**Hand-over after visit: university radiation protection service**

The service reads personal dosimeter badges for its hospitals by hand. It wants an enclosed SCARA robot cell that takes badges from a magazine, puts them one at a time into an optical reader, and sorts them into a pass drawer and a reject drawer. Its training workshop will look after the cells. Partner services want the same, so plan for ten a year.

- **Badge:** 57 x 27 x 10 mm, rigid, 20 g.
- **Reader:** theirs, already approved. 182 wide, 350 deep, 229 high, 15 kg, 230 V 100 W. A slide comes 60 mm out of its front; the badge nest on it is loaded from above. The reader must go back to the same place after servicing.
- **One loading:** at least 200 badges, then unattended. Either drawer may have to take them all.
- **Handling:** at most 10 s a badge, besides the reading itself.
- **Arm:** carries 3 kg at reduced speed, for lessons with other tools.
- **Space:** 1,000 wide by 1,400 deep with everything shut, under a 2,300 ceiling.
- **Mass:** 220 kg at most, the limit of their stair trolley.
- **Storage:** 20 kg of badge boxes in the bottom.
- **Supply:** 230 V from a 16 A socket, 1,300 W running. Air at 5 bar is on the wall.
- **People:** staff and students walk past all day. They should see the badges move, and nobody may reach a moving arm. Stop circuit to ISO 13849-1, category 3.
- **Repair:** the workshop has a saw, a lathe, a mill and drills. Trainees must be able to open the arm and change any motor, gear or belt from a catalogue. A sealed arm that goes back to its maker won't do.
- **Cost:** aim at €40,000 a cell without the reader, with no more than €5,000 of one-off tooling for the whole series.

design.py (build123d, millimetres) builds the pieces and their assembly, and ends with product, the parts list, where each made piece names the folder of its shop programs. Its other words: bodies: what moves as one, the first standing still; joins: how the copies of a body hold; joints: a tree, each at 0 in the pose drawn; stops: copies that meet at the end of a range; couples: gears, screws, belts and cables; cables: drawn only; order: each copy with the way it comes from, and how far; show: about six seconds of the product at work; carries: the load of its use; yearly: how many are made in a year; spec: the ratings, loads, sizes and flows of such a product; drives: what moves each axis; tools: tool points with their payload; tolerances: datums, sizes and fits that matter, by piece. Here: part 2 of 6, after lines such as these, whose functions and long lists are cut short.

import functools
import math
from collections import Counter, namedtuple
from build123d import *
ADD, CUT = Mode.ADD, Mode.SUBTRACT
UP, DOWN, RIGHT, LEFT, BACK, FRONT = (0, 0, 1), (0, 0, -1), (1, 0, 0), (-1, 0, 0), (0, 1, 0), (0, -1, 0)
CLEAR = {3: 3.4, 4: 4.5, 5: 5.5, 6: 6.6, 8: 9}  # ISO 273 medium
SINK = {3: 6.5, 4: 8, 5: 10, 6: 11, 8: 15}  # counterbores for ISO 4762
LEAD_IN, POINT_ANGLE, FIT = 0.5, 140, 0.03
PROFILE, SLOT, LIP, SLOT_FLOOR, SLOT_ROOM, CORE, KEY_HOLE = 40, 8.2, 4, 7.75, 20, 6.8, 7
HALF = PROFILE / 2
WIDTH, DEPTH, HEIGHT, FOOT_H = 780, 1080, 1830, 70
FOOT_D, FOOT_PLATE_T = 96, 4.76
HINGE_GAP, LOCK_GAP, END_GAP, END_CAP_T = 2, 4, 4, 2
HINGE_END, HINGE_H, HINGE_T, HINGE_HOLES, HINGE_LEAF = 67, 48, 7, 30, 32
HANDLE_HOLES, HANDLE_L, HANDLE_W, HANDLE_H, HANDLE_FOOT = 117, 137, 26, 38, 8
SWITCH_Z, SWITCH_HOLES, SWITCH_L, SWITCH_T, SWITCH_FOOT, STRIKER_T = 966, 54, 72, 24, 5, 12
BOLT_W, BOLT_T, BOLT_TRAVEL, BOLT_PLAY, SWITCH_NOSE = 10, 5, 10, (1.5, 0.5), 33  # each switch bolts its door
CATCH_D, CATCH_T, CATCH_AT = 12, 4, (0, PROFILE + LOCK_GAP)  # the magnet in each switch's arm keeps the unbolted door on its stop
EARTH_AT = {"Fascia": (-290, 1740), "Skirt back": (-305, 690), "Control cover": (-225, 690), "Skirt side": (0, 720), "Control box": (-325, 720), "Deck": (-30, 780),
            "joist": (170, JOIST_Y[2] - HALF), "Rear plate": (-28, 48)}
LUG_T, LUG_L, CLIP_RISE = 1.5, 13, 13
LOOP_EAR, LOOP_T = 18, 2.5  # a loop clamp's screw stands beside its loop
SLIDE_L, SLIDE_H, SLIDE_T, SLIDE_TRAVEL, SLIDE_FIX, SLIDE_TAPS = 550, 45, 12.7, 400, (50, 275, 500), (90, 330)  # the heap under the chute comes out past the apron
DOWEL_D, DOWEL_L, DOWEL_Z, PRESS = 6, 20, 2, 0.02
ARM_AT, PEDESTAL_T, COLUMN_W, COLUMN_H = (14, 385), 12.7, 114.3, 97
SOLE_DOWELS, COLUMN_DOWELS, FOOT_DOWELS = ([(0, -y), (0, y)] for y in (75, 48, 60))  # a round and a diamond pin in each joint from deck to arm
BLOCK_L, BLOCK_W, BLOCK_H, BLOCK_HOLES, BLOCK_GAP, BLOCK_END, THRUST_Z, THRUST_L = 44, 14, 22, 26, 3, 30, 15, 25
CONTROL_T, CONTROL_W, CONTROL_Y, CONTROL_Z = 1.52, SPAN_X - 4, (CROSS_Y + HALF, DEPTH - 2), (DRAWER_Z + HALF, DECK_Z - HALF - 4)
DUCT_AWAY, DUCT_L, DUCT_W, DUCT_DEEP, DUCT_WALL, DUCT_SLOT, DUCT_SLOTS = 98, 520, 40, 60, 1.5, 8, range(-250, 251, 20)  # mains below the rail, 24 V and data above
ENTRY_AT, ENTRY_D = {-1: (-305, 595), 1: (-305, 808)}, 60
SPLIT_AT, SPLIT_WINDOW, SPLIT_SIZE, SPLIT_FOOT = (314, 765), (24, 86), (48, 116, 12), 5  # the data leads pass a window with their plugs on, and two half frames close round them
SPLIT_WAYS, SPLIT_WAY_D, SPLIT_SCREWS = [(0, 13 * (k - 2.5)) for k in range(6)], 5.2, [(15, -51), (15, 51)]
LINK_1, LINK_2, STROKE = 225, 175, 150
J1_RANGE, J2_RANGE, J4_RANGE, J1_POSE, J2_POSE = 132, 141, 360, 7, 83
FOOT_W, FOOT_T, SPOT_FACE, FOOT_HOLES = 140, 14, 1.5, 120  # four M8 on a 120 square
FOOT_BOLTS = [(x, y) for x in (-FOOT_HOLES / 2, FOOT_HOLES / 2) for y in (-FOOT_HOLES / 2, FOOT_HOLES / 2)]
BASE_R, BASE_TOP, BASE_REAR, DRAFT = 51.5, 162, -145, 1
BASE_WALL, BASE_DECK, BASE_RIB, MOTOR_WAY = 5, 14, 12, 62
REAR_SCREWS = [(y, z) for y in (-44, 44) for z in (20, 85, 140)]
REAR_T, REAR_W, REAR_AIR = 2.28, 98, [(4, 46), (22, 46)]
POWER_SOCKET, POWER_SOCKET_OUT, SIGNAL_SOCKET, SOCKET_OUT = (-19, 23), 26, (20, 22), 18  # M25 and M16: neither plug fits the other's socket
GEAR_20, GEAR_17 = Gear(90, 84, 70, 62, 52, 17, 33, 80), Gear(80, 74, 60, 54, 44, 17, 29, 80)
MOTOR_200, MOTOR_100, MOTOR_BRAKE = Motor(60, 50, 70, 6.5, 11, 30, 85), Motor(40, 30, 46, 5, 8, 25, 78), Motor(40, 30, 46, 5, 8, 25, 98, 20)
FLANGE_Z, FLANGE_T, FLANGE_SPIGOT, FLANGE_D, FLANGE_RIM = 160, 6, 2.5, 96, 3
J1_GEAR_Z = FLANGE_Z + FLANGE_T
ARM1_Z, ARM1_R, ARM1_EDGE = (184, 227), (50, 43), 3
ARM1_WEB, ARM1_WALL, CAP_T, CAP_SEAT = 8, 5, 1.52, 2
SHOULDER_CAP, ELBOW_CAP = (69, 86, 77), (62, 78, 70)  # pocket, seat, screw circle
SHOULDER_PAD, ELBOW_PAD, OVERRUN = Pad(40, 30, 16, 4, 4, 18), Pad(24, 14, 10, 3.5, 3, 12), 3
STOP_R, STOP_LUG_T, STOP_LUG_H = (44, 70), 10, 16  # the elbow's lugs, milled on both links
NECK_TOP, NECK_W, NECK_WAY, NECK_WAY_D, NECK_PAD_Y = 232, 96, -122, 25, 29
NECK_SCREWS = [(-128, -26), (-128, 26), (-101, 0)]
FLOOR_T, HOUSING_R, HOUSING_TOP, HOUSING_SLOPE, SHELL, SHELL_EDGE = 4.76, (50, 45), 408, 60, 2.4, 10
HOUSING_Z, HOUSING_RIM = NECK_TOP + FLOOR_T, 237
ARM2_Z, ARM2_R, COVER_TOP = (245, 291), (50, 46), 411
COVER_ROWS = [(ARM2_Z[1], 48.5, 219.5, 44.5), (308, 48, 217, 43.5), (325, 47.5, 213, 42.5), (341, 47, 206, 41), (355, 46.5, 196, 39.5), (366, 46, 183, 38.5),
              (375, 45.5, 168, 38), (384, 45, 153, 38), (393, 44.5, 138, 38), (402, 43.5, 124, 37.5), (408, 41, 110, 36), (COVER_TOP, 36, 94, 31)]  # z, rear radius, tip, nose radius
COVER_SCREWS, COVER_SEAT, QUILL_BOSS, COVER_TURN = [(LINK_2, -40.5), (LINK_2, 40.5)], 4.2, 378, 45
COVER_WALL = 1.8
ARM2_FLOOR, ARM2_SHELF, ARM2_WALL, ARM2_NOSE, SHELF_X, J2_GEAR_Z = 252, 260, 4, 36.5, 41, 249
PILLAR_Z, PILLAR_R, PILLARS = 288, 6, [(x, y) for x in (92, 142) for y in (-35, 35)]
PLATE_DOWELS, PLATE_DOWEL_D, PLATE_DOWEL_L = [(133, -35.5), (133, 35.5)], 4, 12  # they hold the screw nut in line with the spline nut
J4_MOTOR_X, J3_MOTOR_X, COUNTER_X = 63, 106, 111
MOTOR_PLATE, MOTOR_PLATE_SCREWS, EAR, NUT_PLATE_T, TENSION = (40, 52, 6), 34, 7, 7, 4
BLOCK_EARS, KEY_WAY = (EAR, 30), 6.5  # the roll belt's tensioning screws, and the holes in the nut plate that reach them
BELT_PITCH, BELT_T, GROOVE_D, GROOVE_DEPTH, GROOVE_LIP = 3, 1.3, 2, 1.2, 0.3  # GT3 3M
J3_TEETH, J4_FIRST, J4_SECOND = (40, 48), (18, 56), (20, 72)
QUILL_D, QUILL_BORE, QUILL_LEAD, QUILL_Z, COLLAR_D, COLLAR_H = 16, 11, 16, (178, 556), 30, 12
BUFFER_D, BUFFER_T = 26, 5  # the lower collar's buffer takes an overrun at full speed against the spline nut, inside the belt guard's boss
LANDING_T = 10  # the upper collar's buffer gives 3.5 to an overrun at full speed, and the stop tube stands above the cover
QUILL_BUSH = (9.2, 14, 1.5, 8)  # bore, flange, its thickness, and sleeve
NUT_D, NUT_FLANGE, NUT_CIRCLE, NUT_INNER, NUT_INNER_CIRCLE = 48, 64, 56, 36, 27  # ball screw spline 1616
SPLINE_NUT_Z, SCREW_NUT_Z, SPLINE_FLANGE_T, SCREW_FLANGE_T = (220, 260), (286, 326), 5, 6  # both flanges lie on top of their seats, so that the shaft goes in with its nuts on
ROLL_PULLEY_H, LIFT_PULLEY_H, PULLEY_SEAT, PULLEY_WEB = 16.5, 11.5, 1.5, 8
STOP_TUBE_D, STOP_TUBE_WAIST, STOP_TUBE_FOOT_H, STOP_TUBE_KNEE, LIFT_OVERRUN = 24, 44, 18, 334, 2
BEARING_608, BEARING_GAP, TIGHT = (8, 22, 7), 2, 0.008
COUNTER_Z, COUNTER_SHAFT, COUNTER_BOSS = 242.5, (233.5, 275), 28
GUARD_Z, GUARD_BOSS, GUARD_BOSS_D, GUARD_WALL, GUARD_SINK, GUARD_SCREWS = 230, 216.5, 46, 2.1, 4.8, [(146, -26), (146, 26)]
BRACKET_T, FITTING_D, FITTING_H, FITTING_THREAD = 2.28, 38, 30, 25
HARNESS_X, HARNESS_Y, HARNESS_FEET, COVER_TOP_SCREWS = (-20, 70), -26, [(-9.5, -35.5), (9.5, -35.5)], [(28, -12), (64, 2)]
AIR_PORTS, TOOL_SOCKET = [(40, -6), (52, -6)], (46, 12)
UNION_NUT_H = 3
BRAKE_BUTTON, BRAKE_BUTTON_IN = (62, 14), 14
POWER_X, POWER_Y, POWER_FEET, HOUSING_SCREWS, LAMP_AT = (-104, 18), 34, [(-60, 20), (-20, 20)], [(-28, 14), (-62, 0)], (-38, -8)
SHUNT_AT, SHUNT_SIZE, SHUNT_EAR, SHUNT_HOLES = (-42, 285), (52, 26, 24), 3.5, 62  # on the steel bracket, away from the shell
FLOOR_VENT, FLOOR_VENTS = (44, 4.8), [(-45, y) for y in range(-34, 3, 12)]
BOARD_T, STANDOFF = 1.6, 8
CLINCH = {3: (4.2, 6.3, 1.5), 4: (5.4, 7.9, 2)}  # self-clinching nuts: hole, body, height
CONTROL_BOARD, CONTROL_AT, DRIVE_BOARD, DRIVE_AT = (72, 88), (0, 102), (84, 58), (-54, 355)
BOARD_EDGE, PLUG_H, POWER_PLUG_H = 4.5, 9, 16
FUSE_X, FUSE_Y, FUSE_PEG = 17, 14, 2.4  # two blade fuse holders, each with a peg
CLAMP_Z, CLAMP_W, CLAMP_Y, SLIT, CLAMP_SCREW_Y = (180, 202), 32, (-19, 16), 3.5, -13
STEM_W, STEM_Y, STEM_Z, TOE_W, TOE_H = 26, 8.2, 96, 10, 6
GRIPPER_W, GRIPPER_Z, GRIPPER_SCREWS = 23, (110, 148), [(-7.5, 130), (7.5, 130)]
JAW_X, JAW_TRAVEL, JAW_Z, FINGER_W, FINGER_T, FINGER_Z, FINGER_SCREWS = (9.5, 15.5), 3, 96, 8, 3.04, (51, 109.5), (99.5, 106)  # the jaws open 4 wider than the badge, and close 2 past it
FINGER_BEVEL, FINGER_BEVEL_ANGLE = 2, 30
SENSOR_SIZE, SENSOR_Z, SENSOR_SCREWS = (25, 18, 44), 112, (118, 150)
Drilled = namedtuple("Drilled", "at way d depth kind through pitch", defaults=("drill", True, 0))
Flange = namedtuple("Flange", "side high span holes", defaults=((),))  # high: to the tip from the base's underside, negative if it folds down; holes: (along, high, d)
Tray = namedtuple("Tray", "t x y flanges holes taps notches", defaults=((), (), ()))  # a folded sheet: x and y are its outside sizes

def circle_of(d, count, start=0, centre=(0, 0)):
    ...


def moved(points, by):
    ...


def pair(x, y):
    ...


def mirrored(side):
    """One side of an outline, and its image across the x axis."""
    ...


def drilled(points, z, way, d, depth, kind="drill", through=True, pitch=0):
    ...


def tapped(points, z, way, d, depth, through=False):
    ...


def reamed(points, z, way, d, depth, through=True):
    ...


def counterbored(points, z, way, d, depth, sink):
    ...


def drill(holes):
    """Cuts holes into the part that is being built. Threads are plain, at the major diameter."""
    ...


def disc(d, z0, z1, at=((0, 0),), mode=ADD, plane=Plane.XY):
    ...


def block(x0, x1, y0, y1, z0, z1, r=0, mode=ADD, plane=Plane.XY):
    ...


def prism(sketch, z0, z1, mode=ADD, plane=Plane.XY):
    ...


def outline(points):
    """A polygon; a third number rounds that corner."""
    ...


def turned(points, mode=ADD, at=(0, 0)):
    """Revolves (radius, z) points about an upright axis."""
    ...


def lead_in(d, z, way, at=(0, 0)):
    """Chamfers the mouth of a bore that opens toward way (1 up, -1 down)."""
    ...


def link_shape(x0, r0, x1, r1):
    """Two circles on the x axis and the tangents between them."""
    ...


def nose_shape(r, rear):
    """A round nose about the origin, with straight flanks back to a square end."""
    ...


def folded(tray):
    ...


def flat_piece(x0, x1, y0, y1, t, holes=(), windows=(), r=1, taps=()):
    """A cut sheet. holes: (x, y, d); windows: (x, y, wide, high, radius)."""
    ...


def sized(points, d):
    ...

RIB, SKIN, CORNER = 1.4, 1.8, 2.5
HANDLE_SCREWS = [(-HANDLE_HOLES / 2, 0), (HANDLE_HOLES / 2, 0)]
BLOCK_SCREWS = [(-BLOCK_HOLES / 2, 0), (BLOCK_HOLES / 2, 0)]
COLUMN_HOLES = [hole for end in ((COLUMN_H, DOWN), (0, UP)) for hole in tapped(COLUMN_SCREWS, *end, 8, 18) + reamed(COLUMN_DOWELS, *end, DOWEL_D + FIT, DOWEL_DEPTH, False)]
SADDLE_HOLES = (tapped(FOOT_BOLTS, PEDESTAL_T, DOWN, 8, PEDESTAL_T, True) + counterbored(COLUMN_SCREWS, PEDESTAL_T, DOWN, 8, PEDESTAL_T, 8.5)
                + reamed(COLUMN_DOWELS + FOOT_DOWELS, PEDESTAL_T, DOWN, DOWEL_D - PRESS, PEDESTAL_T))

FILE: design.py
def make_pedestal_column():
    with BuildPart() as column:
        block(-COLUMN_W / 2, COLUMN_W / 2, -COLUMN_W / 2, COLUMN_W / 2, 0, COLUMN_H)
        drill(COLUMN_HOLES)
    return column.part


def make_pedestal_saddle():
    return flat_piece(BASE_REAR, FOOT_W / 2, -FOOT_W / 2, FOOT_W / 2, PEDESTAL_T, r=4, taps=SADDLE_HOLES)


BLOCK_DRILLING = counterbored(BLOCK_SCREWS, BLOCK_H, DOWN, 5, BLOCK_H, 6) + [Drilled((0, -BLOCK_W / 2, THRUST_Z), BACK, 6, BLOCK_W, "tap")]


def make_reader_block():
    with BuildPart() as stop:
        block(-BLOCK_L / 2, BLOCK_L / 2, -BLOCK_W / 2, BLOCK_W / 2, 0, BLOCK_H, 3)
        drill(BLOCK_DRILLING)
    return stop.part


# ================================================================ Arm: base
TAPER = math.tan(math.radians(DRAFT))
BASE_HOLES = (drilled(FOOT_BOLTS, 0, UP, CLEAR[8], FOOT_T) + drilled(FOOT_BOLTS, FOOT_T + 3, DOWN, 16, 3 + SPOT_FACE, "sink", False)
              + reamed(FOOT_DOWELS, 0, UP, DOWEL_D + FIT, FOOT_T) + tapped(circle_of(GEAR_20.circle, 12), FLANGE_Z, DOWN, 3, 8)
              + drilled(NECK_SCREWS, BASE_TOP, DOWN, CLEAR[5], BASE_DECK) + drilled([(NECK_WAY, 0)], BASE_TOP, DOWN, NECK_WAY_D, BASE_DECK)
              + [Drilled((BASE_REAR, y, z), RIGHT, 4, 8, "tap", False) for y, z in REAR_SCREWS])


def lean(z):
    return (z - FOOT_T) * TAPER


def base_outside(stock=0.0):
    """The base's outer form with its foot. stock lies on foot, top and rear."""
    top = BASE_TOP + stock
    with BuildPart() as body:
        loft([nose_shape(BASE_R - lean(z), BASE_REAR - (stock + (top - z) * TAPER if stock else 0)).moved(Pos(0, 0, z)) for z in (-stock, top)], ruled=True)
        loft([outline([(sx * (FOOT_W / 2 - lean(z)), sy * (FOOT_W / 2 - lean(z)), 6) for sx, sy in ((1, 1), (-1, 1), (-1, -1), (1, -1))]).moved(Pos(0, 0, z)) for z in (-stock, FOOT_T)], ruled=True)
        fillet([e for e in body.edges() if abs(e.center().Z - FOOT_T) < 0.01 and e.length > 50 and max(abs(e.center().X), abs(e.center().Y)) < BASE_R + 1], 2)
    return body.part


def base_room(floor):
    """The cored room under the deck: open below and behind, with a rib each side for the rear plate's screws."""
    def section(z):
        r, rib, start = BASE_R - BASE_WALL - lean(z), BASE_R - BASE_RIB - lean(z), BASE_REAR + BASE_RIB + lean(z)
        flank = [(0, r), (start + 12, r), (start, rib), (BASE_REAR - 30 + lean(z), rib)]
        points = flank + [(x, -y) for x, y in flank[::-1]]
        return Face(Wire([Edge.make_three_point_arc((0, -r), (r, 0), (0, r)), *(Edge.make_line(a, b) for a, b in zip(points, points[1:]))])).moved(Pos(0, 0, z))

    with BuildPart() as room:
        loft([section(floor), section(BASE_TOP - BASE_DECK)], ruled=True)
        fillet(room.edges().group_by(Axis.Z)[-1], 3)
    return room.part


def make_arm_base():
    with BuildPart() as base:
        add(base_outside())
        add(base_room(-1), mode=CUT)
        disc(GEAR_20.d + FIT, FLANGE_Z, BASE_TOP, mode=CUT)
        lead_in(GEAR_20.d + FIT, BASE_TOP, 1)
        block(-MOTOR_WAY / 2, MOTOR_WAY / 2, -MOTOR_WAY / 2, MOTOR_WAY / 2, BASE_TOP - BASE_DECK - 1, BASE_TOP, 6, CUT)
        drill(BASE_HOLES)
    return base.part


FLANGE_HOLES = drilled(circle_of(GEAR_20.circle, 12), FLANGE_T, DOWN, CLEAR[3], FLANGE_T) + tapped(circle_of(MOTOR_200.circle, 4, 45), FLANGE_T, DOWN, 4, FLANGE_T, True)


def make_motor_flange():  # its spigot sits in the base, and its rim centres the gear on the motor
    seat, top = GEAR_20.d + FIT, FLANGE_T + FLANGE_RIM
    with BuildPart() as flange:
        disc(GEAR_20.d, 0, FLANGE_SPIGOT)
        chamfer(flange.edges().group_by(Axis.Z)[0], LEAD_IN)
        disc(FLANGE_D, FLANGE_SPIGOT, top)
        disc(seat, FLANGE_T, top, mode=CUT)
        lead_in(seat, top, 1)
        disc(MOTOR_200.pilot + FIT, 0, FLANGE_T, mode=CUT)
        lead_in(MOTOR_200.pilot + FIT, 0, -1)
        drill(FLANGE_HOLES)
    return flange.part


def board_holes(size):
    return [(sx * (size[0] / 2 - BOARD_EDGE), sy * (size[1] / 2 - BOARD_EDGE)) for sx in (-1, 1) for sy in (-1, 1)]


STANDOFF_HOLE = 4.2
REAR_TAPS = drilled(REAR_AIR, 0, UP, 8, REAR_T, "tap", True, 0.75) + drilled(moved(board_holes(CONTROL_BOARD), CONTROL_AT), 0, UP, STANDOFF_HOLE, REAR_T)


def make_rear_plate():
    holes = sized(REAR_SCREWS, CLEAR[4]) + [(*POWER_SOCKET, FITTING_THREAD + 0.3), (*SIGNAL_SOCKET, 16.3), (*EARTH_AT["Rear plate"], CLEAR[5])]
    return flat_piece(-REAR_W / 2, REAR_W / 2, 2, BASE_TOP - 1, REAR_T, holes, [(0, 80 + 10 * k, 44, 4, 1.5) for k in range(6)], 3, REAR_TAPS)


# The neck's slanted faces carry the buffers that the first arm meets just past its range.
BUFFER_ANGLE = math.radians(J1_RANGE + OVERRUN + 90) - math.asin((ARM1_R[0] - ARM1_R[1]) / LINK_1)


def neck_x(y):
    return (ARM1_R[0] + SHOULDER_PAD.t - abs(y) * math.sin(BUFFER_ANGLE)) / math.cos(BUFFER_ANGLE)


def pad_screws(pad):
    return [(-pad.pitch / 2, 0), (pad.pitch / 2, 0)]


def pad_holes(pad, seat, depth, through):
    """The threads behind a buffer; z of its seat points out of the metal."""
    return [Drilled(tuple(seat.from_local_coords(at)), tuple(-seat.z_dir), pad.screw, depth, "tap", through) for at in pad_screws(pad)]


NECK_H = NECK_TOP - BASE_TOP
NECK_SEATS = [Plane((neck_x(NECK_PAD_Y), s * NECK_PAD_Y, sum(ARM1_Z) / 2 - BASE_TOP), x_dir=(math.sin(BUFFER_ANGLE), -s * math.cos(BUFFER_ANGLE), 0),
                    z_dir=(-math.cos(BUFFER_ANGLE), -s * math.sin(BUFFER_ANGLE), 0)) for s in (-1, 1)]
NECK_HOLES = (tapped(NECK_SCREWS, NECK_H, DOWN, 5, 13) + tapped(NECK_SCREWS, 0, UP, 5, 13) + drilled([(NECK_WAY, 0)], NECK_H, DOWN, NECK_WAY_D, NECK_H)
              + [hole for seat in NECK_SEATS for hole in pad_holes(SHOULDER_PAD, seat, 7.5, False)])


def make_neck():
    side = [(BASE_REAR, NECK_W / 2, 3), (neck_x(NECK_W / 2), NECK_W / 2, 6)]
    with BuildPart() as neck:
        prism(outline(mirrored(side)[:2] + [(neck_x(0), 0, 6)] + mirrored(side)[2:]), 0, NECK_H)
        drill(NECK_HOLES)
    return neck.part


def make_housing_floor():
    with BuildPart() as floor:
        prism(nose_shape(HOUSING_R[0], BASE_REAR), 0, FLOOR_T)
        fillet(floor.edges().filter_by(Axis.Z).group_by(Axis.X)[0], SHELL_EDGE)
        with BuildSketch():  # air comes in here, below all that warms it
            with Locations(*FLOOR_VENTS):
                SlotOverall(*FLOOR_VENT)
        extrude(amount=FLOOR_T, mode=CUT)
        drill(drilled(NECK_SCREWS, 0, UP, CLEAR[5], FLOOR_T) + drilled(POWER_FEET, 0, UP, CLEAR[4], FLOOR_T) + drilled([(NECK_WAY, 0)], 0, UP, NECK_WAY_D, FLOOR_T))
    return floor.part


def housing_body(wall):
    """The upper housing's skin, or the room inside it."""
    top, rear = HOUSING_TOP - wall, BASE_REAR + wall
    knee = HOUSING_TOP - HOUSING_SLOPE - wall * math.tan(math.pi / 8)
    with BuildPart() as body:
        loft([nose_shape(r - wall, BASE_REAR - 10).moved(Pos(0, 0, z)) for r, z in zip(HOUSING_R, (HOUSING_RIM, HOUSING_TOP))], ruled=True)
        prism(outline([(rear, 0), (rear, knee, 24 - wall), (rear + top - knee, top, 24 - wall), (100, top), (100, 0)]), -60, 60, Mode.INTERSECT, Plane.XZ)
        fillet([e for e in body.edges() if e.center().Z > HOUSING_RIM + 1 and abs(e.center().Y) > 30 and abs(e.center().X) > 5 or e.center().Z > top - 0.1 and e.center().X > 5], SHELL_EDGE - wall)
    return body.part


def make_upper_housing():
    slope = Plane((BASE_REAR + HOUSING_SLOPE / 2, 0, HOUSING_TOP - HOUSING_SLOPE / 2), x_dir=BACK, z_dir=(-1, 0, 1))
    with BuildPart() as housing:
        add(housing_body(0))
        add(housing_body(SHELL), mode=CUT)
        for z, d, points in ((HOUSING_TOP, FITTING_D + 3, [(0, 0)]), (HOUSING_TOP, 21, [LAMP_AT]), (HOUSING_TOP, CLEAR[4], HOUSING_SCREWS)):
            disc(d, z - 6, z, points, CUT)
        with BuildSketch(slope):  # outlet vents
            with GridLocations(7, 26, 8, 2):
                SlotOverall(20, 3, rotation=90)
        extrude(amount=-6, mode=CUT)
        with BuildSketch(Plane.XZ):  # vents in both flanks
            with Locations((-40, HOUSING_TOP - 30)), GridLocations(9, 9, 4, 2):
                Circle(1.75)
        extrude(amount=60, both=True, mode=CUT)
    return housing.part


# Both brackets stand upright: a tray's x is the link's x, its y the height, and its z points to the link's -y.
POWER_TOP, POWER_CORNER = HOUSING_TOP - SHELL, 24
SHUNT_SCREWS = moved([(-SHUNT_HOLES / 2, 0), (SHUNT_HOLES / 2, 0)], SHUNT_AT)
POWER_BRACKET = Tray(BRACKET_T, POWER_X, (HOUSING_Z, POWER_TOP), [
    Flange("-y", 24, (-76, 0)), Flange("+y", 58, (-72, POWER_X[1]), [(0, POWER_Y, FITTING_THREAD + 0.4)])], (),
    [Drilled((x, HOUSING_Z, POWER_Y - y), BACK, CLINCH[4][0], BRACKET_T) for x, y in POWER_FEET]
    + [Drilled((x, POWER_TOP, POWER_Y - y), FRONT, CLINCH[4][0], BRACKET_T) for x, y in HOUSING_SCREWS]
    + [Drilled((LAMP_AT[0], POWER_TOP, POWER_Y - LAMP_AT[1]), FRONT, 8, BRACKET_T, "tap", True, 0.75)]
    + drilled(moved(board_holes(DRIVE_BOARD), DRIVE_AT), 0, UP, STANDOFF_HOLE, BRACKET_T) + drilled(SHUNT_SCREWS, 0, UP, CLINCH[4][0], BRACKET_T),
    [[(POWER_X[0], POWER_TOP - POWER_CORNER), (POWER_X[0] + POWER_CORNER, POWER_TOP), (POWER_X[0], POWER_TOP)]])
HARNESS_TOP, HARNESS_FACE = COVER_TOP - COVER_WALL, HARNESS_Y + BRACKET_T
HARNESS_BRACKET = Tray(BRACKET_T, HARNESS_X, (ARM2_SHELF, HARNESS_TOP), [
    Flange("-y", HARNESS_FACE + 41, (-15, 15), [(x, HARNESS_FACE - y, CLEAR[3]) for x, y in HARNESS_FEET]),
    Flange("+y", HARNESS_FACE - 22, HARNESS_X, [(0, HARNESS_FACE, FITTING_THREAD + 0.4)])], (),
    [Drilled((x, HARNESS_TOP, HARNESS_FACE - y), FRONT, CLINCH[3][0], BRACKET_T) for x, y in COVER_TOP_SCREWS]
    + [Drilled((x, HARNESS_TOP, HARNESS_FACE - y), FRONT, 8, BRACKET_T, "tap", True, 0.75) for x, y in (*AIR_PORTS, TOOL_SOCKET, BRAKE_BUTTON)])


def make_power_bracket():
    return folded(POWER_BRACKET)


def make_harness_bracket():
    return folded(HARNESS_BRACKET)


def bare_board(size, pegs=()):
    return flat_piece(-size[0] / 2, size[0] / 2, -size[1] / 2, size[1] / 2, BOARD_T, [*sized(board_holes(size), 3.2), *pegs], r=2)


def make_control_board():
    return bare_board(CONTROL_BOARD)


def make_drive_supply_board():
    return bare_board(DRIVE_BOARD, [(s * FUSE_X, FUSE_Y, FUSE_PEG) for s in (-1, 1)])


# ================================================================ Arm: links
ELBOW, QUILL = (LINK_1, 0), (LINK_2, 0)
J1_SEAT, J2_SEAT = J1_GEAR_Z + GEAR_20.high, J2_GEAR_Z - GEAR_17.high
J1_RELIEF = J1_GEAR_Z + GEAR_20.ring + 4.5
LUG_SEATS = [Plane((LINK_1 - sum(STOP_R) / 2, s * STOP_LUG_T / 2, ARM1_Z[1] + STOP_LUG_H / 2), x_dir=RIGHT, z_dir=(0, s, 0)) for s in (-1, 1)]
ARM1_HOLES = (drilled(circle_of(GEAR_20.inner_circle, 16), J1_SEAT, UP, CLEAR[3], ARM1_WEB) + drilled(circle_of(GEAR_17.inner_circle, 16, 0, ELBOW), J2_SEAT, DOWN, CLEAR[3], ARM1_WEB)
              + tapped(circle_of(SHOULDER_CAP[2], 3), ARM1_Z[1] - CAP_SEAT, DOWN, 3, 6) + tapped(circle_of(ELBOW_CAP[2], 3, 0, ELBOW), ARM1_Z[0] + CAP_SEAT, UP, 3, 6)
              + pad_holes(ELBOW_PAD, LUG_SEATS[0], STOP_LUG_T, True))


def make_first_arm():
    z0, z1 = ARM1_Z
    with BuildPart() as arm:
        prism(link_shape(0, ARM1_R[0], LINK_1, ARM1_R[1]), z0, z1)
        fillet(arm.edges().filter_by(Axis.Z, reverse=True), ARM1_EDGE)
        block(LINK_1 - STOP_R[1], LINK_1 - STOP_R[0], -STOP_LUG_T / 2, STOP_LUG_T / 2, z1, z1 + STOP_LUG_H, 1)  # carries the elbow's buffers
        disc(GEAR_20.d + 2, z0, J1_RELIEF, mode=CUT)  # shoulder: the gear's ring, its pilot, and the screw pocket
        disc(GEAR_20.inner + FIT, z0, J1_SEAT, mode=CUT)
        lead_in(GEAR_20.inner + FIT, J1_RELIEF, -1)
        disc(SHOULDER_CAP[0], J1_SEAT + ARM1_WEB, z1, mode=CUT)
        disc(SHOULDER_CAP[1], z1 - CAP_SEAT, z1, mode=CUT)
        disc(GEAR_17.inner + FIT, J2_SEAT, z1, [ELBOW], CUT)  # elbow: the same, upside down
        lead_in(GEAR_17.inner + FIT, z1, 1, ELBOW)
        disc(ELBOW_CAP[0], z0, J2_SEAT - ARM1_WEB, [ELBOW], CUT)
        disc(ELBOW_CAP[1], z0, z0 + CAP_SEAT, [ELBOW], CUT)
        for x0, x1 in ((52, 99), (104, 151)):  # two pockets from below with a rib between them
            w0, w1 = (ARM1_R[0] + (ARM1_R[1] - ARM1_R[0]) * x / LINK_1 - ARM1_WALL for x in (x0, x1))
            prism(outline([(x0, -w0, 10), (x1, -w1, 10), (x1, w1, 10), (x0, w0, 10)]), z0, z1 - ARM1_WALL, CUT)
        drill(ARM1_HOLES)
    return arm.part


def cap(sizes):
    with BuildPart() as lid:
        disc(sizes[1] - 0.6, 0, CAP_T)
        disc(CLEAR[3], 0, CAP_T, circle_of(sizes[2], 3), CUT)
    return lid.part


def make_shoulder_cap():
    return cap(SHOULDER_CAP)


def make_elbow_cap():
    return cap(ELBOW_CAP)


MOTOR_SCREWS = circle_of(MOTOR_100.circle, 2, 45)
NUT_SCREWS = circle_of(NUT_CIRCLE, 6, 0, QUILL)
BLOCK_EAR_SCREWS = pair(COUNTER_X + BLOCK_EARS[0], BLOCK_EARS[1])
FLOOR, PLATE_DOWEL_Z = ARM2_FLOOR - ARM2_Z[0], PILLAR_Z - PLATE_DOWEL_L / 2
ARM2_HOLES = (tapped(circle_of(GEAR_17.circle, 12) + HARNESS_FEET, J2_GEAR_Z, UP, 3, ARM2_SHELF - J2_GEAR_Z, True) + tapped(MOTOR_SCREWS, ARM2_SHELF, DOWN, 4, 7.2)
              + tapped(PILLARS, PILLAR_Z, DOWN, 4, 11) + reamed(PLATE_DOWELS, PILLAR_Z, DOWN, PLATE_DOWEL_D - PRESS, PLATE_DOWEL_L / 2 + 1, False) + tapped(COVER_SCREWS, ARM2_Z[1], DOWN, 3, 8)
              + tapped(pair(J4_MOTOR_X, MOTOR_PLATE_SCREWS) + BLOCK_EAR_SCREWS + GUARD_SCREWS, ARM2_Z[0], UP, 4, FLOOR, True) + drilled(NUT_SCREWS, ARM2_Z[0], UP, CLEAR[4], FLOOR))


def stop_lugs():
    """A horseshoe round the belt guard's nose, whose flanks meet the elbow's buffers."""
    turn, off = math.radians(180 - J2_RANGE - OVERRUN), STOP_LUG_T / 2 + ELBOW_PAD.t
    side = [(r * math.cos(turn) + back * math.sin(turn), r * math.sin(turn) - back * math.cos(turn)) for r, back in ((STOP_R[0], off), (STOP_R[1], off), (STOP_R[1], 2 * off))]
    with BuildSketch() as lugs:
        add(outline(mirrored(side)))
        add(guard_shape(-0.5), mode=CUT)
    return lugs.sketch


def make_second_arm():
    z0, z1 = ARM2_Z
    r0, r1 = ARM2_R[0] - ARM2_WALL, ARM2_NOSE + 4
    bays = [SHELF_X + 1.5, PILLARS[0][0] - PILLAR_R, PILLARS[0][0] + PILLAR_R, PLATE_DOWELS[0][0] - 5]
    inner = PILLARS[1][1] - PILLAR_R + 1
    flank = [(bays[0], r0 - 2.5, 6), (bays[1], r1 + 1, 6), (bays[1], inner, 3), (bays[2], inner, 3), (bays[2], r1, 6), (bays[3], r1, 6), (bays[3], inner + 1, 3), (LINK_2 - 16, inner + 1, 0)]
    with BuildPart() as arm:
        prism(link_shape(0, ARM2_R[0], LINK_2, ARM2_R[1]), z0, z1)
        fillet(arm.edges().group_by(Axis.Z)[0], 2)
        prism(stop_lugs(), z0 - STOP_LUG_H, z0)
        prism(link_shape(0, r0, PILLARS[2][0] - 4, r1 + 2), PILLAR_Z, z1, CUT)  # the room inside, in three levels
        prism(link_shape(PILLARS[2][0], ARM2_NOSE + 2, LINK_2, ARM2_NOSE), PILLAR_Z, z1, CUT)
        prism(link_shape(0, r0, SHELF_X + 2, r0 - 2), ARM2_SHELF, z1, CUT)
        prism(outline(mirrored(flank)), ARM2_FLOOR, z1, CUT)
        disc(2 * ARM2_NOSE, ARM2_FLOOR, z1, [QUILL], CUT)
        disc(GEAR_17.d + FIT, z0, J2_GEAR_Z, mode=CUT)  # seats of gear, motor and spline nut
        lead_in(GEAR_17.d + FIT, z0, -1)
        disc(MOTOR_100.pilot + FIT, z0, ARM2_SHELF, mode=CUT)
        lead_in(MOTOR_100.pilot + FIT, ARM2_SHELF, 1)
        disc(NUT_D + FIT, z0, ARM2_FLOOR, [QUILL], CUT)
        lead_in(NUT_D + FIT, ARM2_FLOOR, 1, QUILL)
        disc(28, z0, ARM2_FLOOR, [(J4_MOTOR_X, 0)], CUT)
        disc(COUNTER_BOSS + TENSION + 1, z0, ARM2_FLOOR, [(COUNTER_X, 0)], CUT)
        drill(ARM2_HOLES)
    return arm.part


def cover_row(z):
    """Rear radius, nose tip and nose radius of the cover at a height."""
    low, high = next((pair for pair in zip(COVER_ROWS, COVER_ROWS[1:]) if z <= pair[1][0]), COVER_ROWS[-2:])
    return [a + (b - a) * (z - low[0]) / (high[0] - low[0]) for a, b in zip(low[1:], high[1:])]


def cover_skin(wall):
    """The cover's outer body, or the room that a wall leaves inside it."""
    sections = []
    for row in COVER_ROWS:
        z = row[0] - wall * (row[0] - ARM2_Z[1]) / (COVER_TOP - ARM2_Z[1])
        around = [[size - wall * math.cos(k * math.pi / 16) for size in cover_row(z + wall * math.sin(k * math.pi / 16))] for k in range(9)]
        rear, tip, nose = (min(sizes) for sizes in zip(*around))
        sections.append(link_shape(0, rear, tip - nose, nose).moved(Pos(0, 0, z)))
    with BuildPart() as body:
        loft(sections)
    return body.part

def make_arm_cover():
    z0 = ARM2_Z[1]
    with BuildPart() as cover:
        add(cover_skin(0))
        disc(COLLAR_D, QUILL_BOSS - 20, QUILL_BOSS, [QUILL])
        with BuildPart(mode=CUT):  # the room inside, which passes round the two screw grooves
            add(cover_skin(COVER_WALL))
            for x, y in COVER_SCREWS:
                with BuildSketch(Plane.XY.offset(z0 - 2)):
                    with Locations((x, y + math.copysign(5, y))):
                        SlotCenterToCenter(10, 7 + 2 * 1.6, rotation=90)
                extrude(amount=COVER_TOP - z0, mode=CUT)
        for x, y in COVER_SCREWS:
            with BuildSketch(Plane.XY.offset(z0 + COVER_SEAT)):
                with Locations((x, y + math.copysign(5, y))):
                    SlotCenterToCenter(10, 7, rotation=90)
            extrude(amount=COVER_TOP - z0, mode=CUT)
        disc(CLEAR[3], z0, z0 + COVER_SEAT, COVER_SCREWS, CUT)
        disc(STOP_TUBE_D + 1.5, z0, COVER_TOP, [QUILL], CUT)
        for d, points in ((FITTING_D + 3, [(0, 0)]), (11, [*AIR_PORTS, BRAKE_BUTTON]), (13, [TOOL_SOCKET]), (CLEAR[3], COVER_TOP_SCREWS)):
            disc(d, COVER_TOP - 6, COVER_TOP + 1, points, CUT)
    with BuildPart() as diagonal:  # it fits the printer's bed from corner to corner
        add(cover.part, rotation=(0, 0, COVER_TURN))
    return diagonal.part


def guard_shape(less):
    with BuildSketch() as shape:
        add(link_shape(J4_MOTOR_X, 15 - less, COUNTER_X, 32 - less))
        add(link_shape(COUNTER_X, 32 - less, LINK_2, 36 - less))
    return shape.sketch


def make_belt_guard():
    top = ARM2_Z[0]
    with BuildPart() as guard:
        prism(guard_shape(0), GUARD_Z, top)
        disc(GUARD_BOSS_D, GUARD_BOSS, GUARD_Z, [QUILL])
        prism(guard_shape(GUARD_WALL), GUARD_Z + GUARD_WALL, top, CUT)
        disc(GUARD_BOSS_D - 2 * 3, GUARD_BOSS + GUARD_WALL, top, [QUILL], CUT)
        disc(COLLAR_D + 2, GUARD_BOSS, top, [QUILL], CUT)
        disc(12, GUARD_Z, top, GUARD_SCREWS)
        drill(counterbored(GUARD_SCREWS, GUARD_Z, UP, 4, top - GUARD_Z, GUARD_SINK))
    return guard.part


# ================================================================ Arm: lift and roll drives
NUT_PLATE_HOLES = (counterbored(PILLARS, NUT_PLATE_T, DOWN, 4, NUT_PLATE_T, 4.2) + reamed(PLATE_DOWELS, NUT_PLATE_T, DOWN, PLATE_DOWEL_D + 0.01, NUT_PLATE_T)
                   + drilled(BLOCK_EAR_SCREWS, NUT_PLATE_T, DOWN, KEY_WAY, NUT_PLATE_T) + tapped(NUT_SCREWS + pair(J3_MOTOR_X, MOTOR_PLATE_SCREWS), NUT_PLATE_T, DOWN, 4, NUT_PLATE_T, True))


def make_nut_plate():
    x0, half, fork = PILLARS[0][0] - PILLAR_R, PILLARS[1][1] + 5.5, 23
    side = [(J3_MOTOR_X + fork, fork, 12), (x0, fork, 2), (x0, half, 4), (PILLARS[2][0] + 4, half, 4), (LINK_2 - 15, 33, 10), (LINK_2 + 34, 33, 32)]
    with BuildPart() as plate:
        prism(outline(mirrored(side)), 0, NUT_PLATE_T)
        disc(NUT_D + FIT, 0, NUT_PLATE_T, [QUILL], CUT)
        lead_in(NUT_D + FIT, NUT_PLATE_T, 1, QUILL)
        drill(NUT_PLATE_HOLES)
    return plate.part


SPLINE_RING, SCREW_RING = (235, ARM2_FLOOR + SPLINE_FLANGE_T), (PILLAR_Z + 1, PILLAR_Z + 24)
STOP_TUBE_Z = (PILLAR_Z + NUT_PLATE_T + SCREW_FLANGE_T, QUILL_Z[1] - COLLAR_H - LANDING_T - STROKE - LIFT_OVERRUN)
STOP_TUBE_BORES = [(NUT_D + 2 * FIT, SCREW_RING[1] + 1), (NUT_INNER + 2, SCREW_NUT_Z[1] + 2), (QUILL_D + 2, STOP_TUBE_Z[1])]  # diameter, and the height at which it ends
STOP_TUBE_SEAT = STOP_TUBE_Z[0] + STOP_TUBE_FOOT_H
STOP_TUBE_HOLES = drilled(circle_of(NUT_CIRCLE, 6), STOP_TUBE_Z[0], UP, CLEAR[4], STOP_TUBE_FOOT_H)


def make_stop_tube():  # the screw nut's six screws hold it on the nut's flange, and it stops the upper collar just past the stroke
    z0, z1 = STOP_TUBE_Z
    with BuildPart() as tube:
        turned([(0, z0), (NUT_FLANGE / 2, z0), (NUT_FLANGE / 2, STOP_TUBE_SEAT), (STOP_TUBE_WAIST / 2, STOP_TUBE_SEAT), (STOP_TUBE_WAIST / 2, STOP_TUBE_KNEE),
                (STOP_TUBE_D / 2, STOP_TUBE_KNEE), (STOP_TUBE_D / 2, z1 - LEAD_IN), (STOP_TUBE_D / 2 - LEAD_IN, z1), (0, z1)])
        for d, end in STOP_TUBE_BORES:
            disc(d, z0, end, mode=CUT)
        lead_in(STOP_TUBE_BORES[0][0], z0, -1)
        drill(STOP_TUBE_HOLES)
    return tube.part


MOTOR_PLATE_HOLES = tapped(MOTOR_SCREWS, MOTOR_PLATE[2], DOWN, 4, MOTOR_PLATE[2], True)


def make_motor_plate():  # slots in its ears tension the belt
    long, wide, t = MOTOR_PLATE
    half = [(long / 2, wide / 2, 6), (EAR, wide / 2, 3.5), (EAR, MOTOR_PLATE_SCREWS + 5.5, 3)]
    with BuildPart() as plate:
        with BuildSketch():
            add(outline(mirrored(half + [(-x, y, r) for x, y, r in half[::-1]])))
            Circle((MOTOR_100.pilot + FIT) / 2, mode=CUT)
            with Locations(*pair(0, MOTOR_PLATE_SCREWS)):
                SlotCenterToCenter(TENSION, CLEAR[4], mode=CUT)
        extrude(amount=t)
        lead_in(MOTOR_100.pilot + FIT, t, 1)
        drill(MOTOR_PLATE_HOLES)
    return plate.part


BEARING_BLOCK_H, BEARING_SEAT, BEARING_LIP = 2 * BEARING_608[2] + BEARING_GAP, BEARING_608[1] - TIGHT, 1.2


def make_bearing_block():
    (x, y), r, foot = BLOCK_EARS, COUNTER_BOSS / 2 + 0.5, ARM2_FLOOR - COUNTER_Z
    with BuildPart() as housing:
        with BuildSketch(Plane.XY.offset(foot)):
            add(outline(mirrored([(-r, 12, 8), (x - 5, y + 5.5, 4), (r, y + 5.5, 4)])))
            with Locations(*pair(x, y)):
                SlotCenterToCenter(TENSION, CLEAR[4], mode=CUT)
        extrude(amount=BEARING_BLOCK_H - foot)
        disc(COUNTER_BOSS, -BEARING_LIP, foot)
        disc(BEARING_SEAT - 2.5, -BEARING_LIP, 0, mode=CUT)
        disc(BEARING_SEAT, 0, BEARING_BLOCK_H, mode=CUT)
        lead_in(BEARING_SEAT, BEARING_BLOCK_H, 1)
    return housing.part


FLAT, COUNTER_FLATS = 0.5, [(COUNTER_SHAFT[0], COUNTER_Z - 1), (COUNTER_Z + BEARING_BLOCK_H + 0.5, COUNTER_SHAFT[1])]


def make_countershaft():
    z0, z1 = COUNTER_SHAFT
    r, collar = BEARING_608[0] / 2, COUNTER_Z + BEARING_608[2]
    with BuildPart() as shaft:
        turned([(0, z0), (r - LEAD_IN, z0), (r, z0 + LEAD_IN), (r, z1 - LEAD_IN), (r - LEAD_IN, z1), (0, z1)])
        disc(BEARING_608[0] + TIGHT, COUNTER_Z, COUNTER_Z + BEARING_BLOCK_H)
        disc(BEARING_608[0] + 2, collar, collar + BEARING_GAP)
        for span in COUNTER_FLATS:
            block(r - FLAT, r + 1, -r, r, *span, mode=CUT)
    return shaft.part


def pulley_d(teeth):
    """Over the teeth of a 3 mm pitch pulley."""
    return teeth * BELT_PITCH / math.pi - 0.76


def toothed(teeth):
    """The section of toothed pulley bar."""
    with BuildSketch(mode=Mode.PRIVATE) as rim:
        Circle(pulley_d(teeth) / 2)
        with PolarLocations(pulley_d(teeth) / 2 - GROOVE_DEPTH + GROOVE_D / 2, teeth, 180 / teeth):
            Circle(GROOVE_D / 2, mode=CUT)
        fillet([v for v in rim.vertices() if abs(v.Y) > 0.01], GROOVE_LIP)
    return rim.sketch


PULLEY_SCREWS, PULLEY_BORE = circle_of(NUT_INNER_CIRCLE, 4, 45), QUILL_D + 1.5


def pulley_holes(high):
    return counterbored(PULLEY_SCREWS, high, DOWN, 3, high - PULLEY_SEAT, high - PULLEY_WEB)


def nut_pulley(teeth, high):
    """It has no flanges, so that its closed belt slides on."""
    with BuildPart() as pulley:
        prism(toothed(teeth), 0, high)
        disc(PULLEY_BORE, 0, high, mode=CUT)
        disc(NUT_INNER + FIT, 0, PULLEY_SEAT, mode=CUT)
        lead_in(NUT_INNER + FIT, 0, -1)
        drill(pulley_holes(high))
    return pulley.part


def make_lift_pulley():
    return nut_pulley(J3_TEETH[1], LIFT_PULLEY_H)


def make_roll_pulley():
    return nut_pulley(J4_SECOND[1], ROLL_PULLEY_H)


# ================================================================ Tool
CLAMP_MID = sum(CLAMP_Z) / 2
ADAPTER_HOLES = ([Drilled((x, STEM_Y, z), BACK, 3, CLAMP_Y[1] - STEM_Y, "tap") for x, z in GRIPPER_SCREWS]
                 + [Drilled((0, STEM_Y, z), BACK, 3, CLAMP_Y[1] - STEM_Y, "tap") for z in SENSOR_SCREWS]
                 + tapped([(0, 0)], STEM_Z, UP, 5, TOE_H, True) + reamed([(0, 0)], CLAMP_Z[1], DOWN, QUILL_D + 0.02, CLAMP_Z[1] - CLAMP_Z[0])
                 + [Drilled((0, CLAMP_Y[1], CLAMP_MID), FRONT, 4, CLAMP_Y[1] - QUILL_D / 2 + 0.5, "tap")]
                 + [Drilled((CLAMP_W / 2, CLAMP_SCREW_Y, CLAMP_MID), LEFT, CLEAR[4], (CLAMP_W - SLIT) / 2), Drilled((CLAMP_W / 2, CLAMP_SCREW_Y, CLAMP_MID), LEFT, SINK[4], 4.5, "sink", False),
                    Drilled((-CLAMP_W / 2, CLAMP_SCREW_Y, CLAMP_MID), RIGHT, 4, (CLAMP_W - SLIT) / 2, "tap")])


def make_tool_adapter():
    side = [(CLAMP_W / 2, CLAMP_Z[1], 1), (CLAMP_W / 2, CLAMP_Z[0], 0), (STEM_W / 2, CLAMP_Z[0] - 8, 10), (STEM_W / 2, STEM_Z, 1)]
    with BuildPart() as adapter:
        prism(outline(side + [(-x, z, r) for x, z, r in side[::-1]]), -CLAMP_Y[1], -CLAMP_Y[0], plane=Plane.XZ)
        block(-CLAMP_W, CLAMP_W, CLAMP_Y[0], STEM_Y, STEM_Z, CLAMP_Z[0], mode=CUT)
        block(-TOE_W / 2, TOE_W / 2, -TOE_W / 2, STEM_Y, STEM_Z, STEM_Z + TOE_H)  # carries the plunger between the jaws
        block(-SLIT / 2, SLIT / 2, CLAMP_Y[0], -QUILL_D / 2 + 1, *CLAMP_Z, mode=CUT)
        drill(ADAPTER_HOLES)
        lead_in(QUILL_D + 0.02, CLAMP_Z[1], 1)
    return adapter.part


FINGER_HOLES = drilled([(0, z) for z in FINGER_SCREWS], FINGER_T, DOWN, CLEAR[3], FINGER_T)
FINGER_EDGE = FINGER_BEVEL * math.tan(math.radians(FINGER_BEVEL_ANGLE))


def make_finger():
    tip = FINGER_Z[0]
    with BuildPart() as finger:
        add(flat_piece(-FINGER_W / 2, FINGER_W / 2, *FINGER_Z, FINGER_T, r=1.5, taps=FINGER_HOLES))
        prism(outline([(tip, 0), (tip + FINGER_BEVEL, 0), (tip, FINGER_EDGE)]), -FINGER_W, FINGER_W, CUT, Plane.YZ)
    return finger.part


# ================================================================ Standard parts
HEADS = {"Cap screw": ("ISO4762", {3: (5.5, 3), 4: (7, 4), 5: (8.5, 5), 6: (10, 6), 8: (13, 8)}),
         "Button screw": ("ISO7380", {3: (5.7, 1.65), 4: (7.6, 2.2), 5: (9.5, 2.75), 6: (10.5, 3.3), 8: (14, 4.4)}),
         "Countersunk screw": ("ISO10642", {6: (13.44, 3.72)}), "Set screw": ("ISO4026", {3: (3, 0), 4: (4, 0), 6: (6, 0)})}
KEYS = {3: 2, 4: 2.5, 5: 3, 6: 4, 8: 5}


def hexagon(across, z0, z1, mode=ADD):
    with BuildSketch(mode=Mode.PRIVATE) as face:
        RegularPolygon(across / 2, 6, major_radius=False)
    prism(face.sketch, z0, z1, mode)


def make_screw(kind, d, long):
    head, high = HEADS[kind][1][d]
    shank = [(0, -long), (0.4 * d, -long), (d / 2, -long + 0.1 * d)]
    crown = {"Cap screw": [(d / 2, 0), (head / 2, 0), (head / 2, 0.9 * high), (0.45 * head, high), (0, high)],
             "Button screw": [(d / 2, 0), (head / 2, 0), (head / 2, 0.15 * high), (0.44 * head, 0.5 * high), (0.2 * head, high), (0, high)],
             "Countersunk screw": [(d / 2, -high), (head / 2, 0), (0, 0)], "Set screw": [(d / 2, 0), (0, 0)]}[kind]
    with BuildPart() as screw:
        turned(shank + crown)
        hexagon({"Cap screw": 0.8 * d, "Set screw": d / 2}.get(kind, KEYS[d]), crown[-1][1] - 0.4 * d, crown[-1][1], CUT)
    return screw.part


def nut(d, across, high):
    with BuildPart() as body:
        hexagon(across, 0, high)
        disc(d, 0, high, mode=CUT)
    return body.part


def make_handle_nut():
    return nut(6, 10, 5.2)


def make_lock_nut():
    return nut(6, 10, 5.2)


def make_drawer_nut():
    return nut(4, 7, 3.2)


def make_earth_nut():
    return nut(5, 8, 4.7)


def make_clamp_nut():
    return nut(5, 8, 4.7)


def make_clinch_nut(d):
    hole, body, high = CLINCH[d]
    return revolved([(d / 2, -0.9), (hole / 2, -0.9), (hole / 2, 0), (body / 2, 0), (body / 2, high), (d / 2, high)])


def make_foot_nut():
    return nut(12, 18, 10.8)


def make_socket_nut():
    return nut(16, 19, 3)


def make_union_nut():
    return nut(8, 10, UNION_NUT_H)


def make_conduit_nut():
    return nut(FITTING_THREAD, 29, 4)


SLOT_NUT_Z = (-LIP - 5.5, -0.8)


def make_slot_nut(d):
    """z = 0 is the profile's face, and x runs along the slot."""
    side = [(SLOT / 2 - 0.2, SLOT_NUT_Z[1]), (SLOT / 2 - 0.2, -LIP), (6.8, -LIP), (6.8, SLOT_NUT_Z[0] + 1.5), (5.5, SLOT_NUT_Z[0])]
    with BuildPart() as body:
        prism(outline(side + [(-y, z) for y, z in side[::-1]]), -8, 8, plane=Plane.YZ)
        disc(d, *SLOT_NUT_Z, mode=CUT)
    return body.part


def ring(outer, inner, z0, z1):
    with BuildPart() as body:
        disc(outer, z0, z1)
        disc(inner, z0, z1, mode=CUT)
    return body.part


def revolved(points):
    with BuildPart() as body:
        turned(points)
    return body.part


def slab(x0, x1, y0, y1, z0, z1, r=0, holes=()):
    with BuildPart() as body:
        block(x0, x1, y0, y1, z0, z1, r)
        if holes:
            drill(holes)
    return body.part


def make_dowel(d, long, relieved=0):
    """A diamond pin is relieved over the length that stands out, and bears on two lands along x."""
    with BuildPart() as pin:
        turned([(0, 0), (0.4 * d, 0), (d / 2, 0.1 * d), (d / 2, long - 0.1 * d), (0.4 * d, long), (0, long)])
        for s in (-1, 1) if relieved else ():
            prism(outline([(-d / 2, s * d / 6), (0, s * 0.38 * d), (d / 2, s * d / 6), (d / 2, s * d), (-d / 2, s * d)]), long - relieved, long, CUT)
    return pin.part


def make_standoff():
    return ring(STANDOFF_HOLE, 3, 0, STANDOFF)


def make_o_ring(bore, cord):
    with BuildPart() as seal:
        Torus((bore + cord) / 2, cord / 2)
    return seal.part


def make_bearing_inner_ring():
    return ring(12.5, BEARING_608[0], 0, BEARING_608[2])


def make_bearing_outer_ring():
    return ring(BEARING_608[1], 12.6, 0, BEARING_608[2])


def make_buffer(pad):
    return slab(-pad.long / 2, pad.long / 2, -pad.high / 2, pad.high / 2, 0, pad.t, 2, counterbored(pad_screws(pad), pad.t, DOWN, pad.screw, pad.t, pad.t - pad.seat))


def make_lift_buffer():
    return ring(BUFFER_D, QUILL_D + 0.5, 0, BUFFER_T)


def make_landing_buffer():
    return ring(STOP_TUBE_D, QUILL_D + 0.5, 0, LANDING_T)


def make_quill_bush():  # keeps the tubes and the tool lead off the edge of the quill's bore
    bore, flange, t, long = QUILL_BUSH
    return revolved([(bore / 2, t, 1.2), (flange / 2, t), (flange / 2, 0), (QUILL_BORE / 2 + 0.1, 0), (QUILL_BORE / 2 + 0.1, -long), (bore / 2, -long)])


def make_earth_lug():
    with BuildPart() as lug:
        disc(10, 0, LUG_T)
        block(0, LUG_L, -2.5, 2.5, 0, LUG_T)
        block(8, LUG_L, -2.5, 2.5, 0, 5)
        disc(5.3, 0, LUG_T, mode=CUT)
    return lug.part


def make_grommet(hole, t):
    """z = 0 is the face that its flange lies on, and its lip snaps behind the sheet."""
    r = hole / 2
    return revolved([(r - 2, 2, 1), (r + 3, 2), (r + 3, 0), (r, 0), (r, -t), (r + 0.8, -t), (r - 0.5, -t - 2.5), (r - 2, -t - 2.5)])


ENTRY_WAYS = sized(circle_of(46, 12), 7.5) + sized(circle_of(22, 5), 10.5)


def make_cable_entry():
    with BuildPart() as entry:
        add(make_grommet(ENTRY_D, CONTROL_T))
        disc(ENTRY_D - 2, -CONTROL_T, 1)
        drill([Drilled((x, y, 1), DOWN, d, CONTROL_T + 1) for x, y, d in ENTRY_WAYS])
    return entry.part


def make_split_entry_half():
    wide, long, high = SPLIT_SIZE
    with BuildPart() as half:
        block(0, wide / 2, -long / 2, long / 2, 0, high)
        fillet(half.edges().filter_by(Axis.Z).group_by(Axis.X)[-1], 4)
        disc(SPLIT_WAY_D, 0, high, SPLIT_WAYS, CUT)
        drill(counterbored(SPLIT_SCREWS, high, DOWN, 4, high, high - SPLIT_FOOT))
    return half.part


def make_wiring_duct():
    with BuildPart() as duct:
        block(-DUCT_W / 2, DUCT_W / 2, 0, DUCT_DEEP, -DUCT_L / 2, DUCT_L / 2, plane=Plane.YZ)
        block(DUCT_WALL - DUCT_W / 2, DUCT_W / 2 - DUCT_WALL, DUCT_WALL, DUCT_DEEP - DUCT_WALL, -DUCT_L / 2, DUCT_L / 2, mode=CUT, plane=Plane.YZ)
        with BuildSketch(Plane.XZ):
            with Locations(*((x, DUCT_DEEP / 2 + 1) for x in DUCT_SLOTS)):
                Rectangle(DUCT_SLOT, DUCT_DEEP - 10)
        extrude(amount=DUCT_W, both=True, mode=CUT)
    return duct.part


def make_cable_bush():
    r = NECK_WAY_D / 2
    return revolved([(r - 1.5, 2, 1), (r + 3, 2), (r + 3, 0), (r + 0.2, 0), (r + 0.2, -FLOOR_T), (r - 1.5, -FLOOR_T)])


def make_cable_clip():
    """z = 0 is its adhesive face, and the cables run along x."""
    with BuildPart() as clip:
        block(-14, 14, -14, 14, 0, 2.5, 3)
        disc(22, -5, 5, [(0, CLIP_RISE)], plane=Plane.YZ)
        disc(18, -5, 5, [(0, CLIP_RISE)], CUT, Plane.YZ)
    return clip.part


def make_loop_clamp():  # the cables run along x
    with BuildPart() as clamp:
        block(-6, 6, -4, LOOP_EAR + 7, 0, LOOP_T, 2)
        disc(22, -5, 5, [(0, CLIP_RISE)], plane=Plane.YZ)
        disc(18, -5, 5, [(0, CLIP_RISE)], CUT, Plane.YZ)
        disc(CLEAR[5], 0, LOOP_T, [(0, LOOP_EAR)], CUT)
    return clamp.part


def make_end_cap():
    """z = 0 is the profile's end, and the peg is driven into its core."""
    with BuildPart() as end:
        block(-HALF, HALF, -HALF, HALF, 0, END_CAP_T, CORNER)
        turned([(0, 0), (CORE / 2 + 0.04, 0), (CORE / 2 + 0.04, -9), (CORE / 2 - LEAD_IN, -10), (0, -10)])
    return end.part


# ================================================================ Bought fittings of the cabinet
FOOT_STEM = (26, FOOT_H + 26)


def make_levelling_foot():
    return revolved([(0, 0), (FOOT_D / 2, 0), (FOOT_D / 2, 5, 2), (14, 19, 6), (12, FOOT_STEM[0], 2), (6, FOOT_STEM[0]), (6, FOOT_STEM[1]), (0, FOOT_STEM[1])])


KNUCKLE = 12.6


def hinge_leaf(side):
    """z is the pin; the leaf lies on the face y = HINGE_T. side -1 is the post's leaf, with the outer knuckles and the pin."""
    middle, hole_x = HINGE_H / 6, side * (HALF + HINGE_GAP / 2)
    with BuildPart() as leaf:
        block(0, side * HINGE_LEAF, -HINGE_H / 2, HINGE_H / 2, -HINGE_T, 0, 2, plane=Plane.XZ)
        disc(KNUCKLE, -HINGE_H / 2, HINGE_H / 2)
        if side < 0:
            disc(KNUCKLE + 0.6, -middle - 0.1, middle + 0.1, mode=CUT)
            disc(6, -HINGE_H / 2, HINGE_H / 2)
        else:
            disc(KNUCKLE + 0.6, middle, HINGE_H / 2, mode=CUT)
            disc(KNUCKLE + 0.6, -HINGE_H / 2, -middle, mode=CUT)
            disc(6.1, -middle, middle, mode=CUT)
        for z in (-HINGE_HOLES / 2, HINGE_HOLES / 2):
            add(Solid.make_cone(6.72, CLEAR[6] / 2, 6.72 - CLEAR[6] / 2, Plane((hole_x, 0, z), z_dir=BACK)), mode=CUT)
            drill([Drilled((hole_x, 0, z), BACK, CLEAR[6], HINGE_T)])
    return leaf.part


def make_hinge_post_leaf():
    return hinge_leaf(-1)


def make_hinge_door_leaf():
    return hinge_leaf(1)


def make_handle():
    half = HANDLE_L / 2
    bow = [(half, 0), (half, HANDLE_H - 2, 18), (0, HANDLE_H + 1, 300), (-half, HANDLE_H - 2, 18), (-half, 0), (-half + 23, 0), (-half + 23, HANDLE_H - 11, 11), (half - 23, HANDLE_H - 11, 11), (half - 23, 0)]
    with BuildPart() as handle:
        prism(outline(bow), -HANDLE_W / 2, HANDLE_W / 2, plane=Plane.XZ)
        fillet([e for e in handle.edges() if abs(e.center().Y) > HANDLE_W / 2 - 0.1 and e.center().Z > 0.1], 4)
        disc(CLEAR[6], 0, HANDLE_H, HANDLE_SCREWS, CUT)
        disc(12, HANDLE_FOOT, HANDLE_H + 1, HANDLE_SCREWS, CUT)
    return handle.part


SWITCH_SCREWS = [(-SWITCH_HOLES / 2, 0), (SWITCH_HOLES / 2, 0)]
STRIKER_L, STRIKER_W = 44, 18
STRIKER_SCREWS = [(-14.5, 0), (14.5, 0)]
BOLT_Z, BOLT_HEAD_W, BOLT_HEAD_Y = ((STRIKER_T - BOLT_T) / 2, (STRIKER_T + BOLT_T) / 2), 16, (3, 8)


def make_catch_magnet():
    with BuildPart() as magnet:
        disc(CATCH_D, STRIKER_T, STRIKER_T + CATCH_T, [CATCH_AT])
    return magnet.part


def make_door_switch():
    """y points across the gap to the door; the arm that reaches behind the actuator is the door's stop, and the bolt comes out of the nose under it."""
    with BuildPart() as switch:
        block(-SWITCH_L / 2, SWITCH_L / 2, -14, 16, 0, SWITCH_T, 4)
        block(-STRIKER_L / 2 + 3, STRIKER_L / 2 - 3, 0, 52, STRIKER_T, SWITCH_T, 3)
        block(-STRIKER_L / 2 + 3, STRIKER_L / 2 - 3, 0, SWITCH_NOSE, 1, STRIKER_T, 3)
        for wide, y0, y1 in ((BOLT_W, BOLT_HEAD_Y[1], SWITCH_NOSE), (BOLT_HEAD_W, BOLT_HEAD_Y[0] - BOLT_TRAVEL, BOLT_HEAD_Y[1])):
            block(-wide / 2 - 0.05, wide / 2 + 0.05, y0, y1, BOLT_Z[0] - 0.05, BOLT_Z[1] + 0.05, mode=CUT)
        disc(CLEAR[5], 0, SWITCH_T, SWITCH_SCREWS, CUT)
        disc(11, SWITCH_FOOT, SWITCH_T, SWITCH_SCREWS, CUT)
        add(make_catch_magnet(), mode=CUT)
        for z in (0, SWITCH_T - 2.5):  # the release key goes in from either side
            hexagon(4, z, z + 2.5, CUT)
    return switch.part


def make_lock_bolt():
    with BuildPart() as bolt:
        block(-BOLT_W / 2, BOLT_W / 2, BOLT_HEAD_Y[1], SWITCH_NOSE + BOLT_TRAVEL, *BOLT_Z)
        chamfer(bolt.edges().group_by(Axis.Y)[-1], 1)
        block(-BOLT_HEAD_W / 2, BOLT_HEAD_W / 2, *BOLT_HEAD_Y, *BOLT_Z)
    return bolt.part


def make_switch_actuator():
    with BuildPart() as actuator:
        block(-STRIKER_L / 2, STRIKER_L / 2, -STRIKER_W / 2, STRIKER_W / 2, 0, STRIKER_T, 3)
        block(-BOLT_W / 2 - BOLT_PLAY[0], BOLT_W / 2 + BOLT_PLAY[0], -STRIKER_W / 2, STRIKER_W / 2, BOLT_Z[0] - BOLT_PLAY[1], BOLT_Z[1] + BOLT_PLAY[1], mode=CUT)
        disc(CLEAR[5], 0, STRIKER_T, STRIKER_SCREWS, CUT)
        disc(11, SWITCH_FOOT, STRIKER_T, STRIKER_SCREWS, CUT)
    return actuator.part


DRAWER_SENSOR_SCREWS = [(0, -9), (0, 9)]


def make_drawer_sensor():  # x points at the drawer's side
    with BuildPart() as sensor:
        block(-10, HALF - 2, -16, 16, 0, 16, 2)
        block(8, HALF + SLIDE_T - 2.5, -16, 16, 4, 16, 2)
        disc(CLEAR[5], 0, 16, DRAWER_SENSOR_SCREWS, CUT)
        disc(11, SWITCH_FOOT, 16, DRAWER_SENSOR_SCREWS, CUT)
    return sensor.part


# Ball slides: x runs into the cabinet, z from the bearer toward the drawer.
SLIDE_WEB, SLIDE_RAIL = 1.9, (5, 9.4, 16.9)
RUNNER_HOLES = tapped([(x, 0) for x in SLIDE_TAPS], SLIDE_T, DOWN, 4, SLIDE_T - SLIDE_RAIL[0], True)


def make_slide_channel():
    near, far, half = SLIDE_RAIL
    with BuildPart() as channel:
        block(2, SLIDE_L + 3, -SLIDE_H / 2, SLIDE_H / 2, 0, 11)
        block(0, SLIDE_L, -half - 0.1, half + 0.1, SLIDE_WEB, far + 0.1, mode=CUT)
        block(0, SLIDE_L, -14, 14, far, 11, mode=CUT)
        for s in (-1, 1):
            block(SLIDE_L - SLIDE_TRAVEL - 16, SLIDE_L - SLIDE_TRAVEL - 10, s * 8, s * (half + 0.1), SLIDE_WEB, near - 0.1)
        disc(CLEAR[5], 0, SLIDE_WEB, [(x, 0) for x in SLIDE_FIX], CUT)
    return channel.part
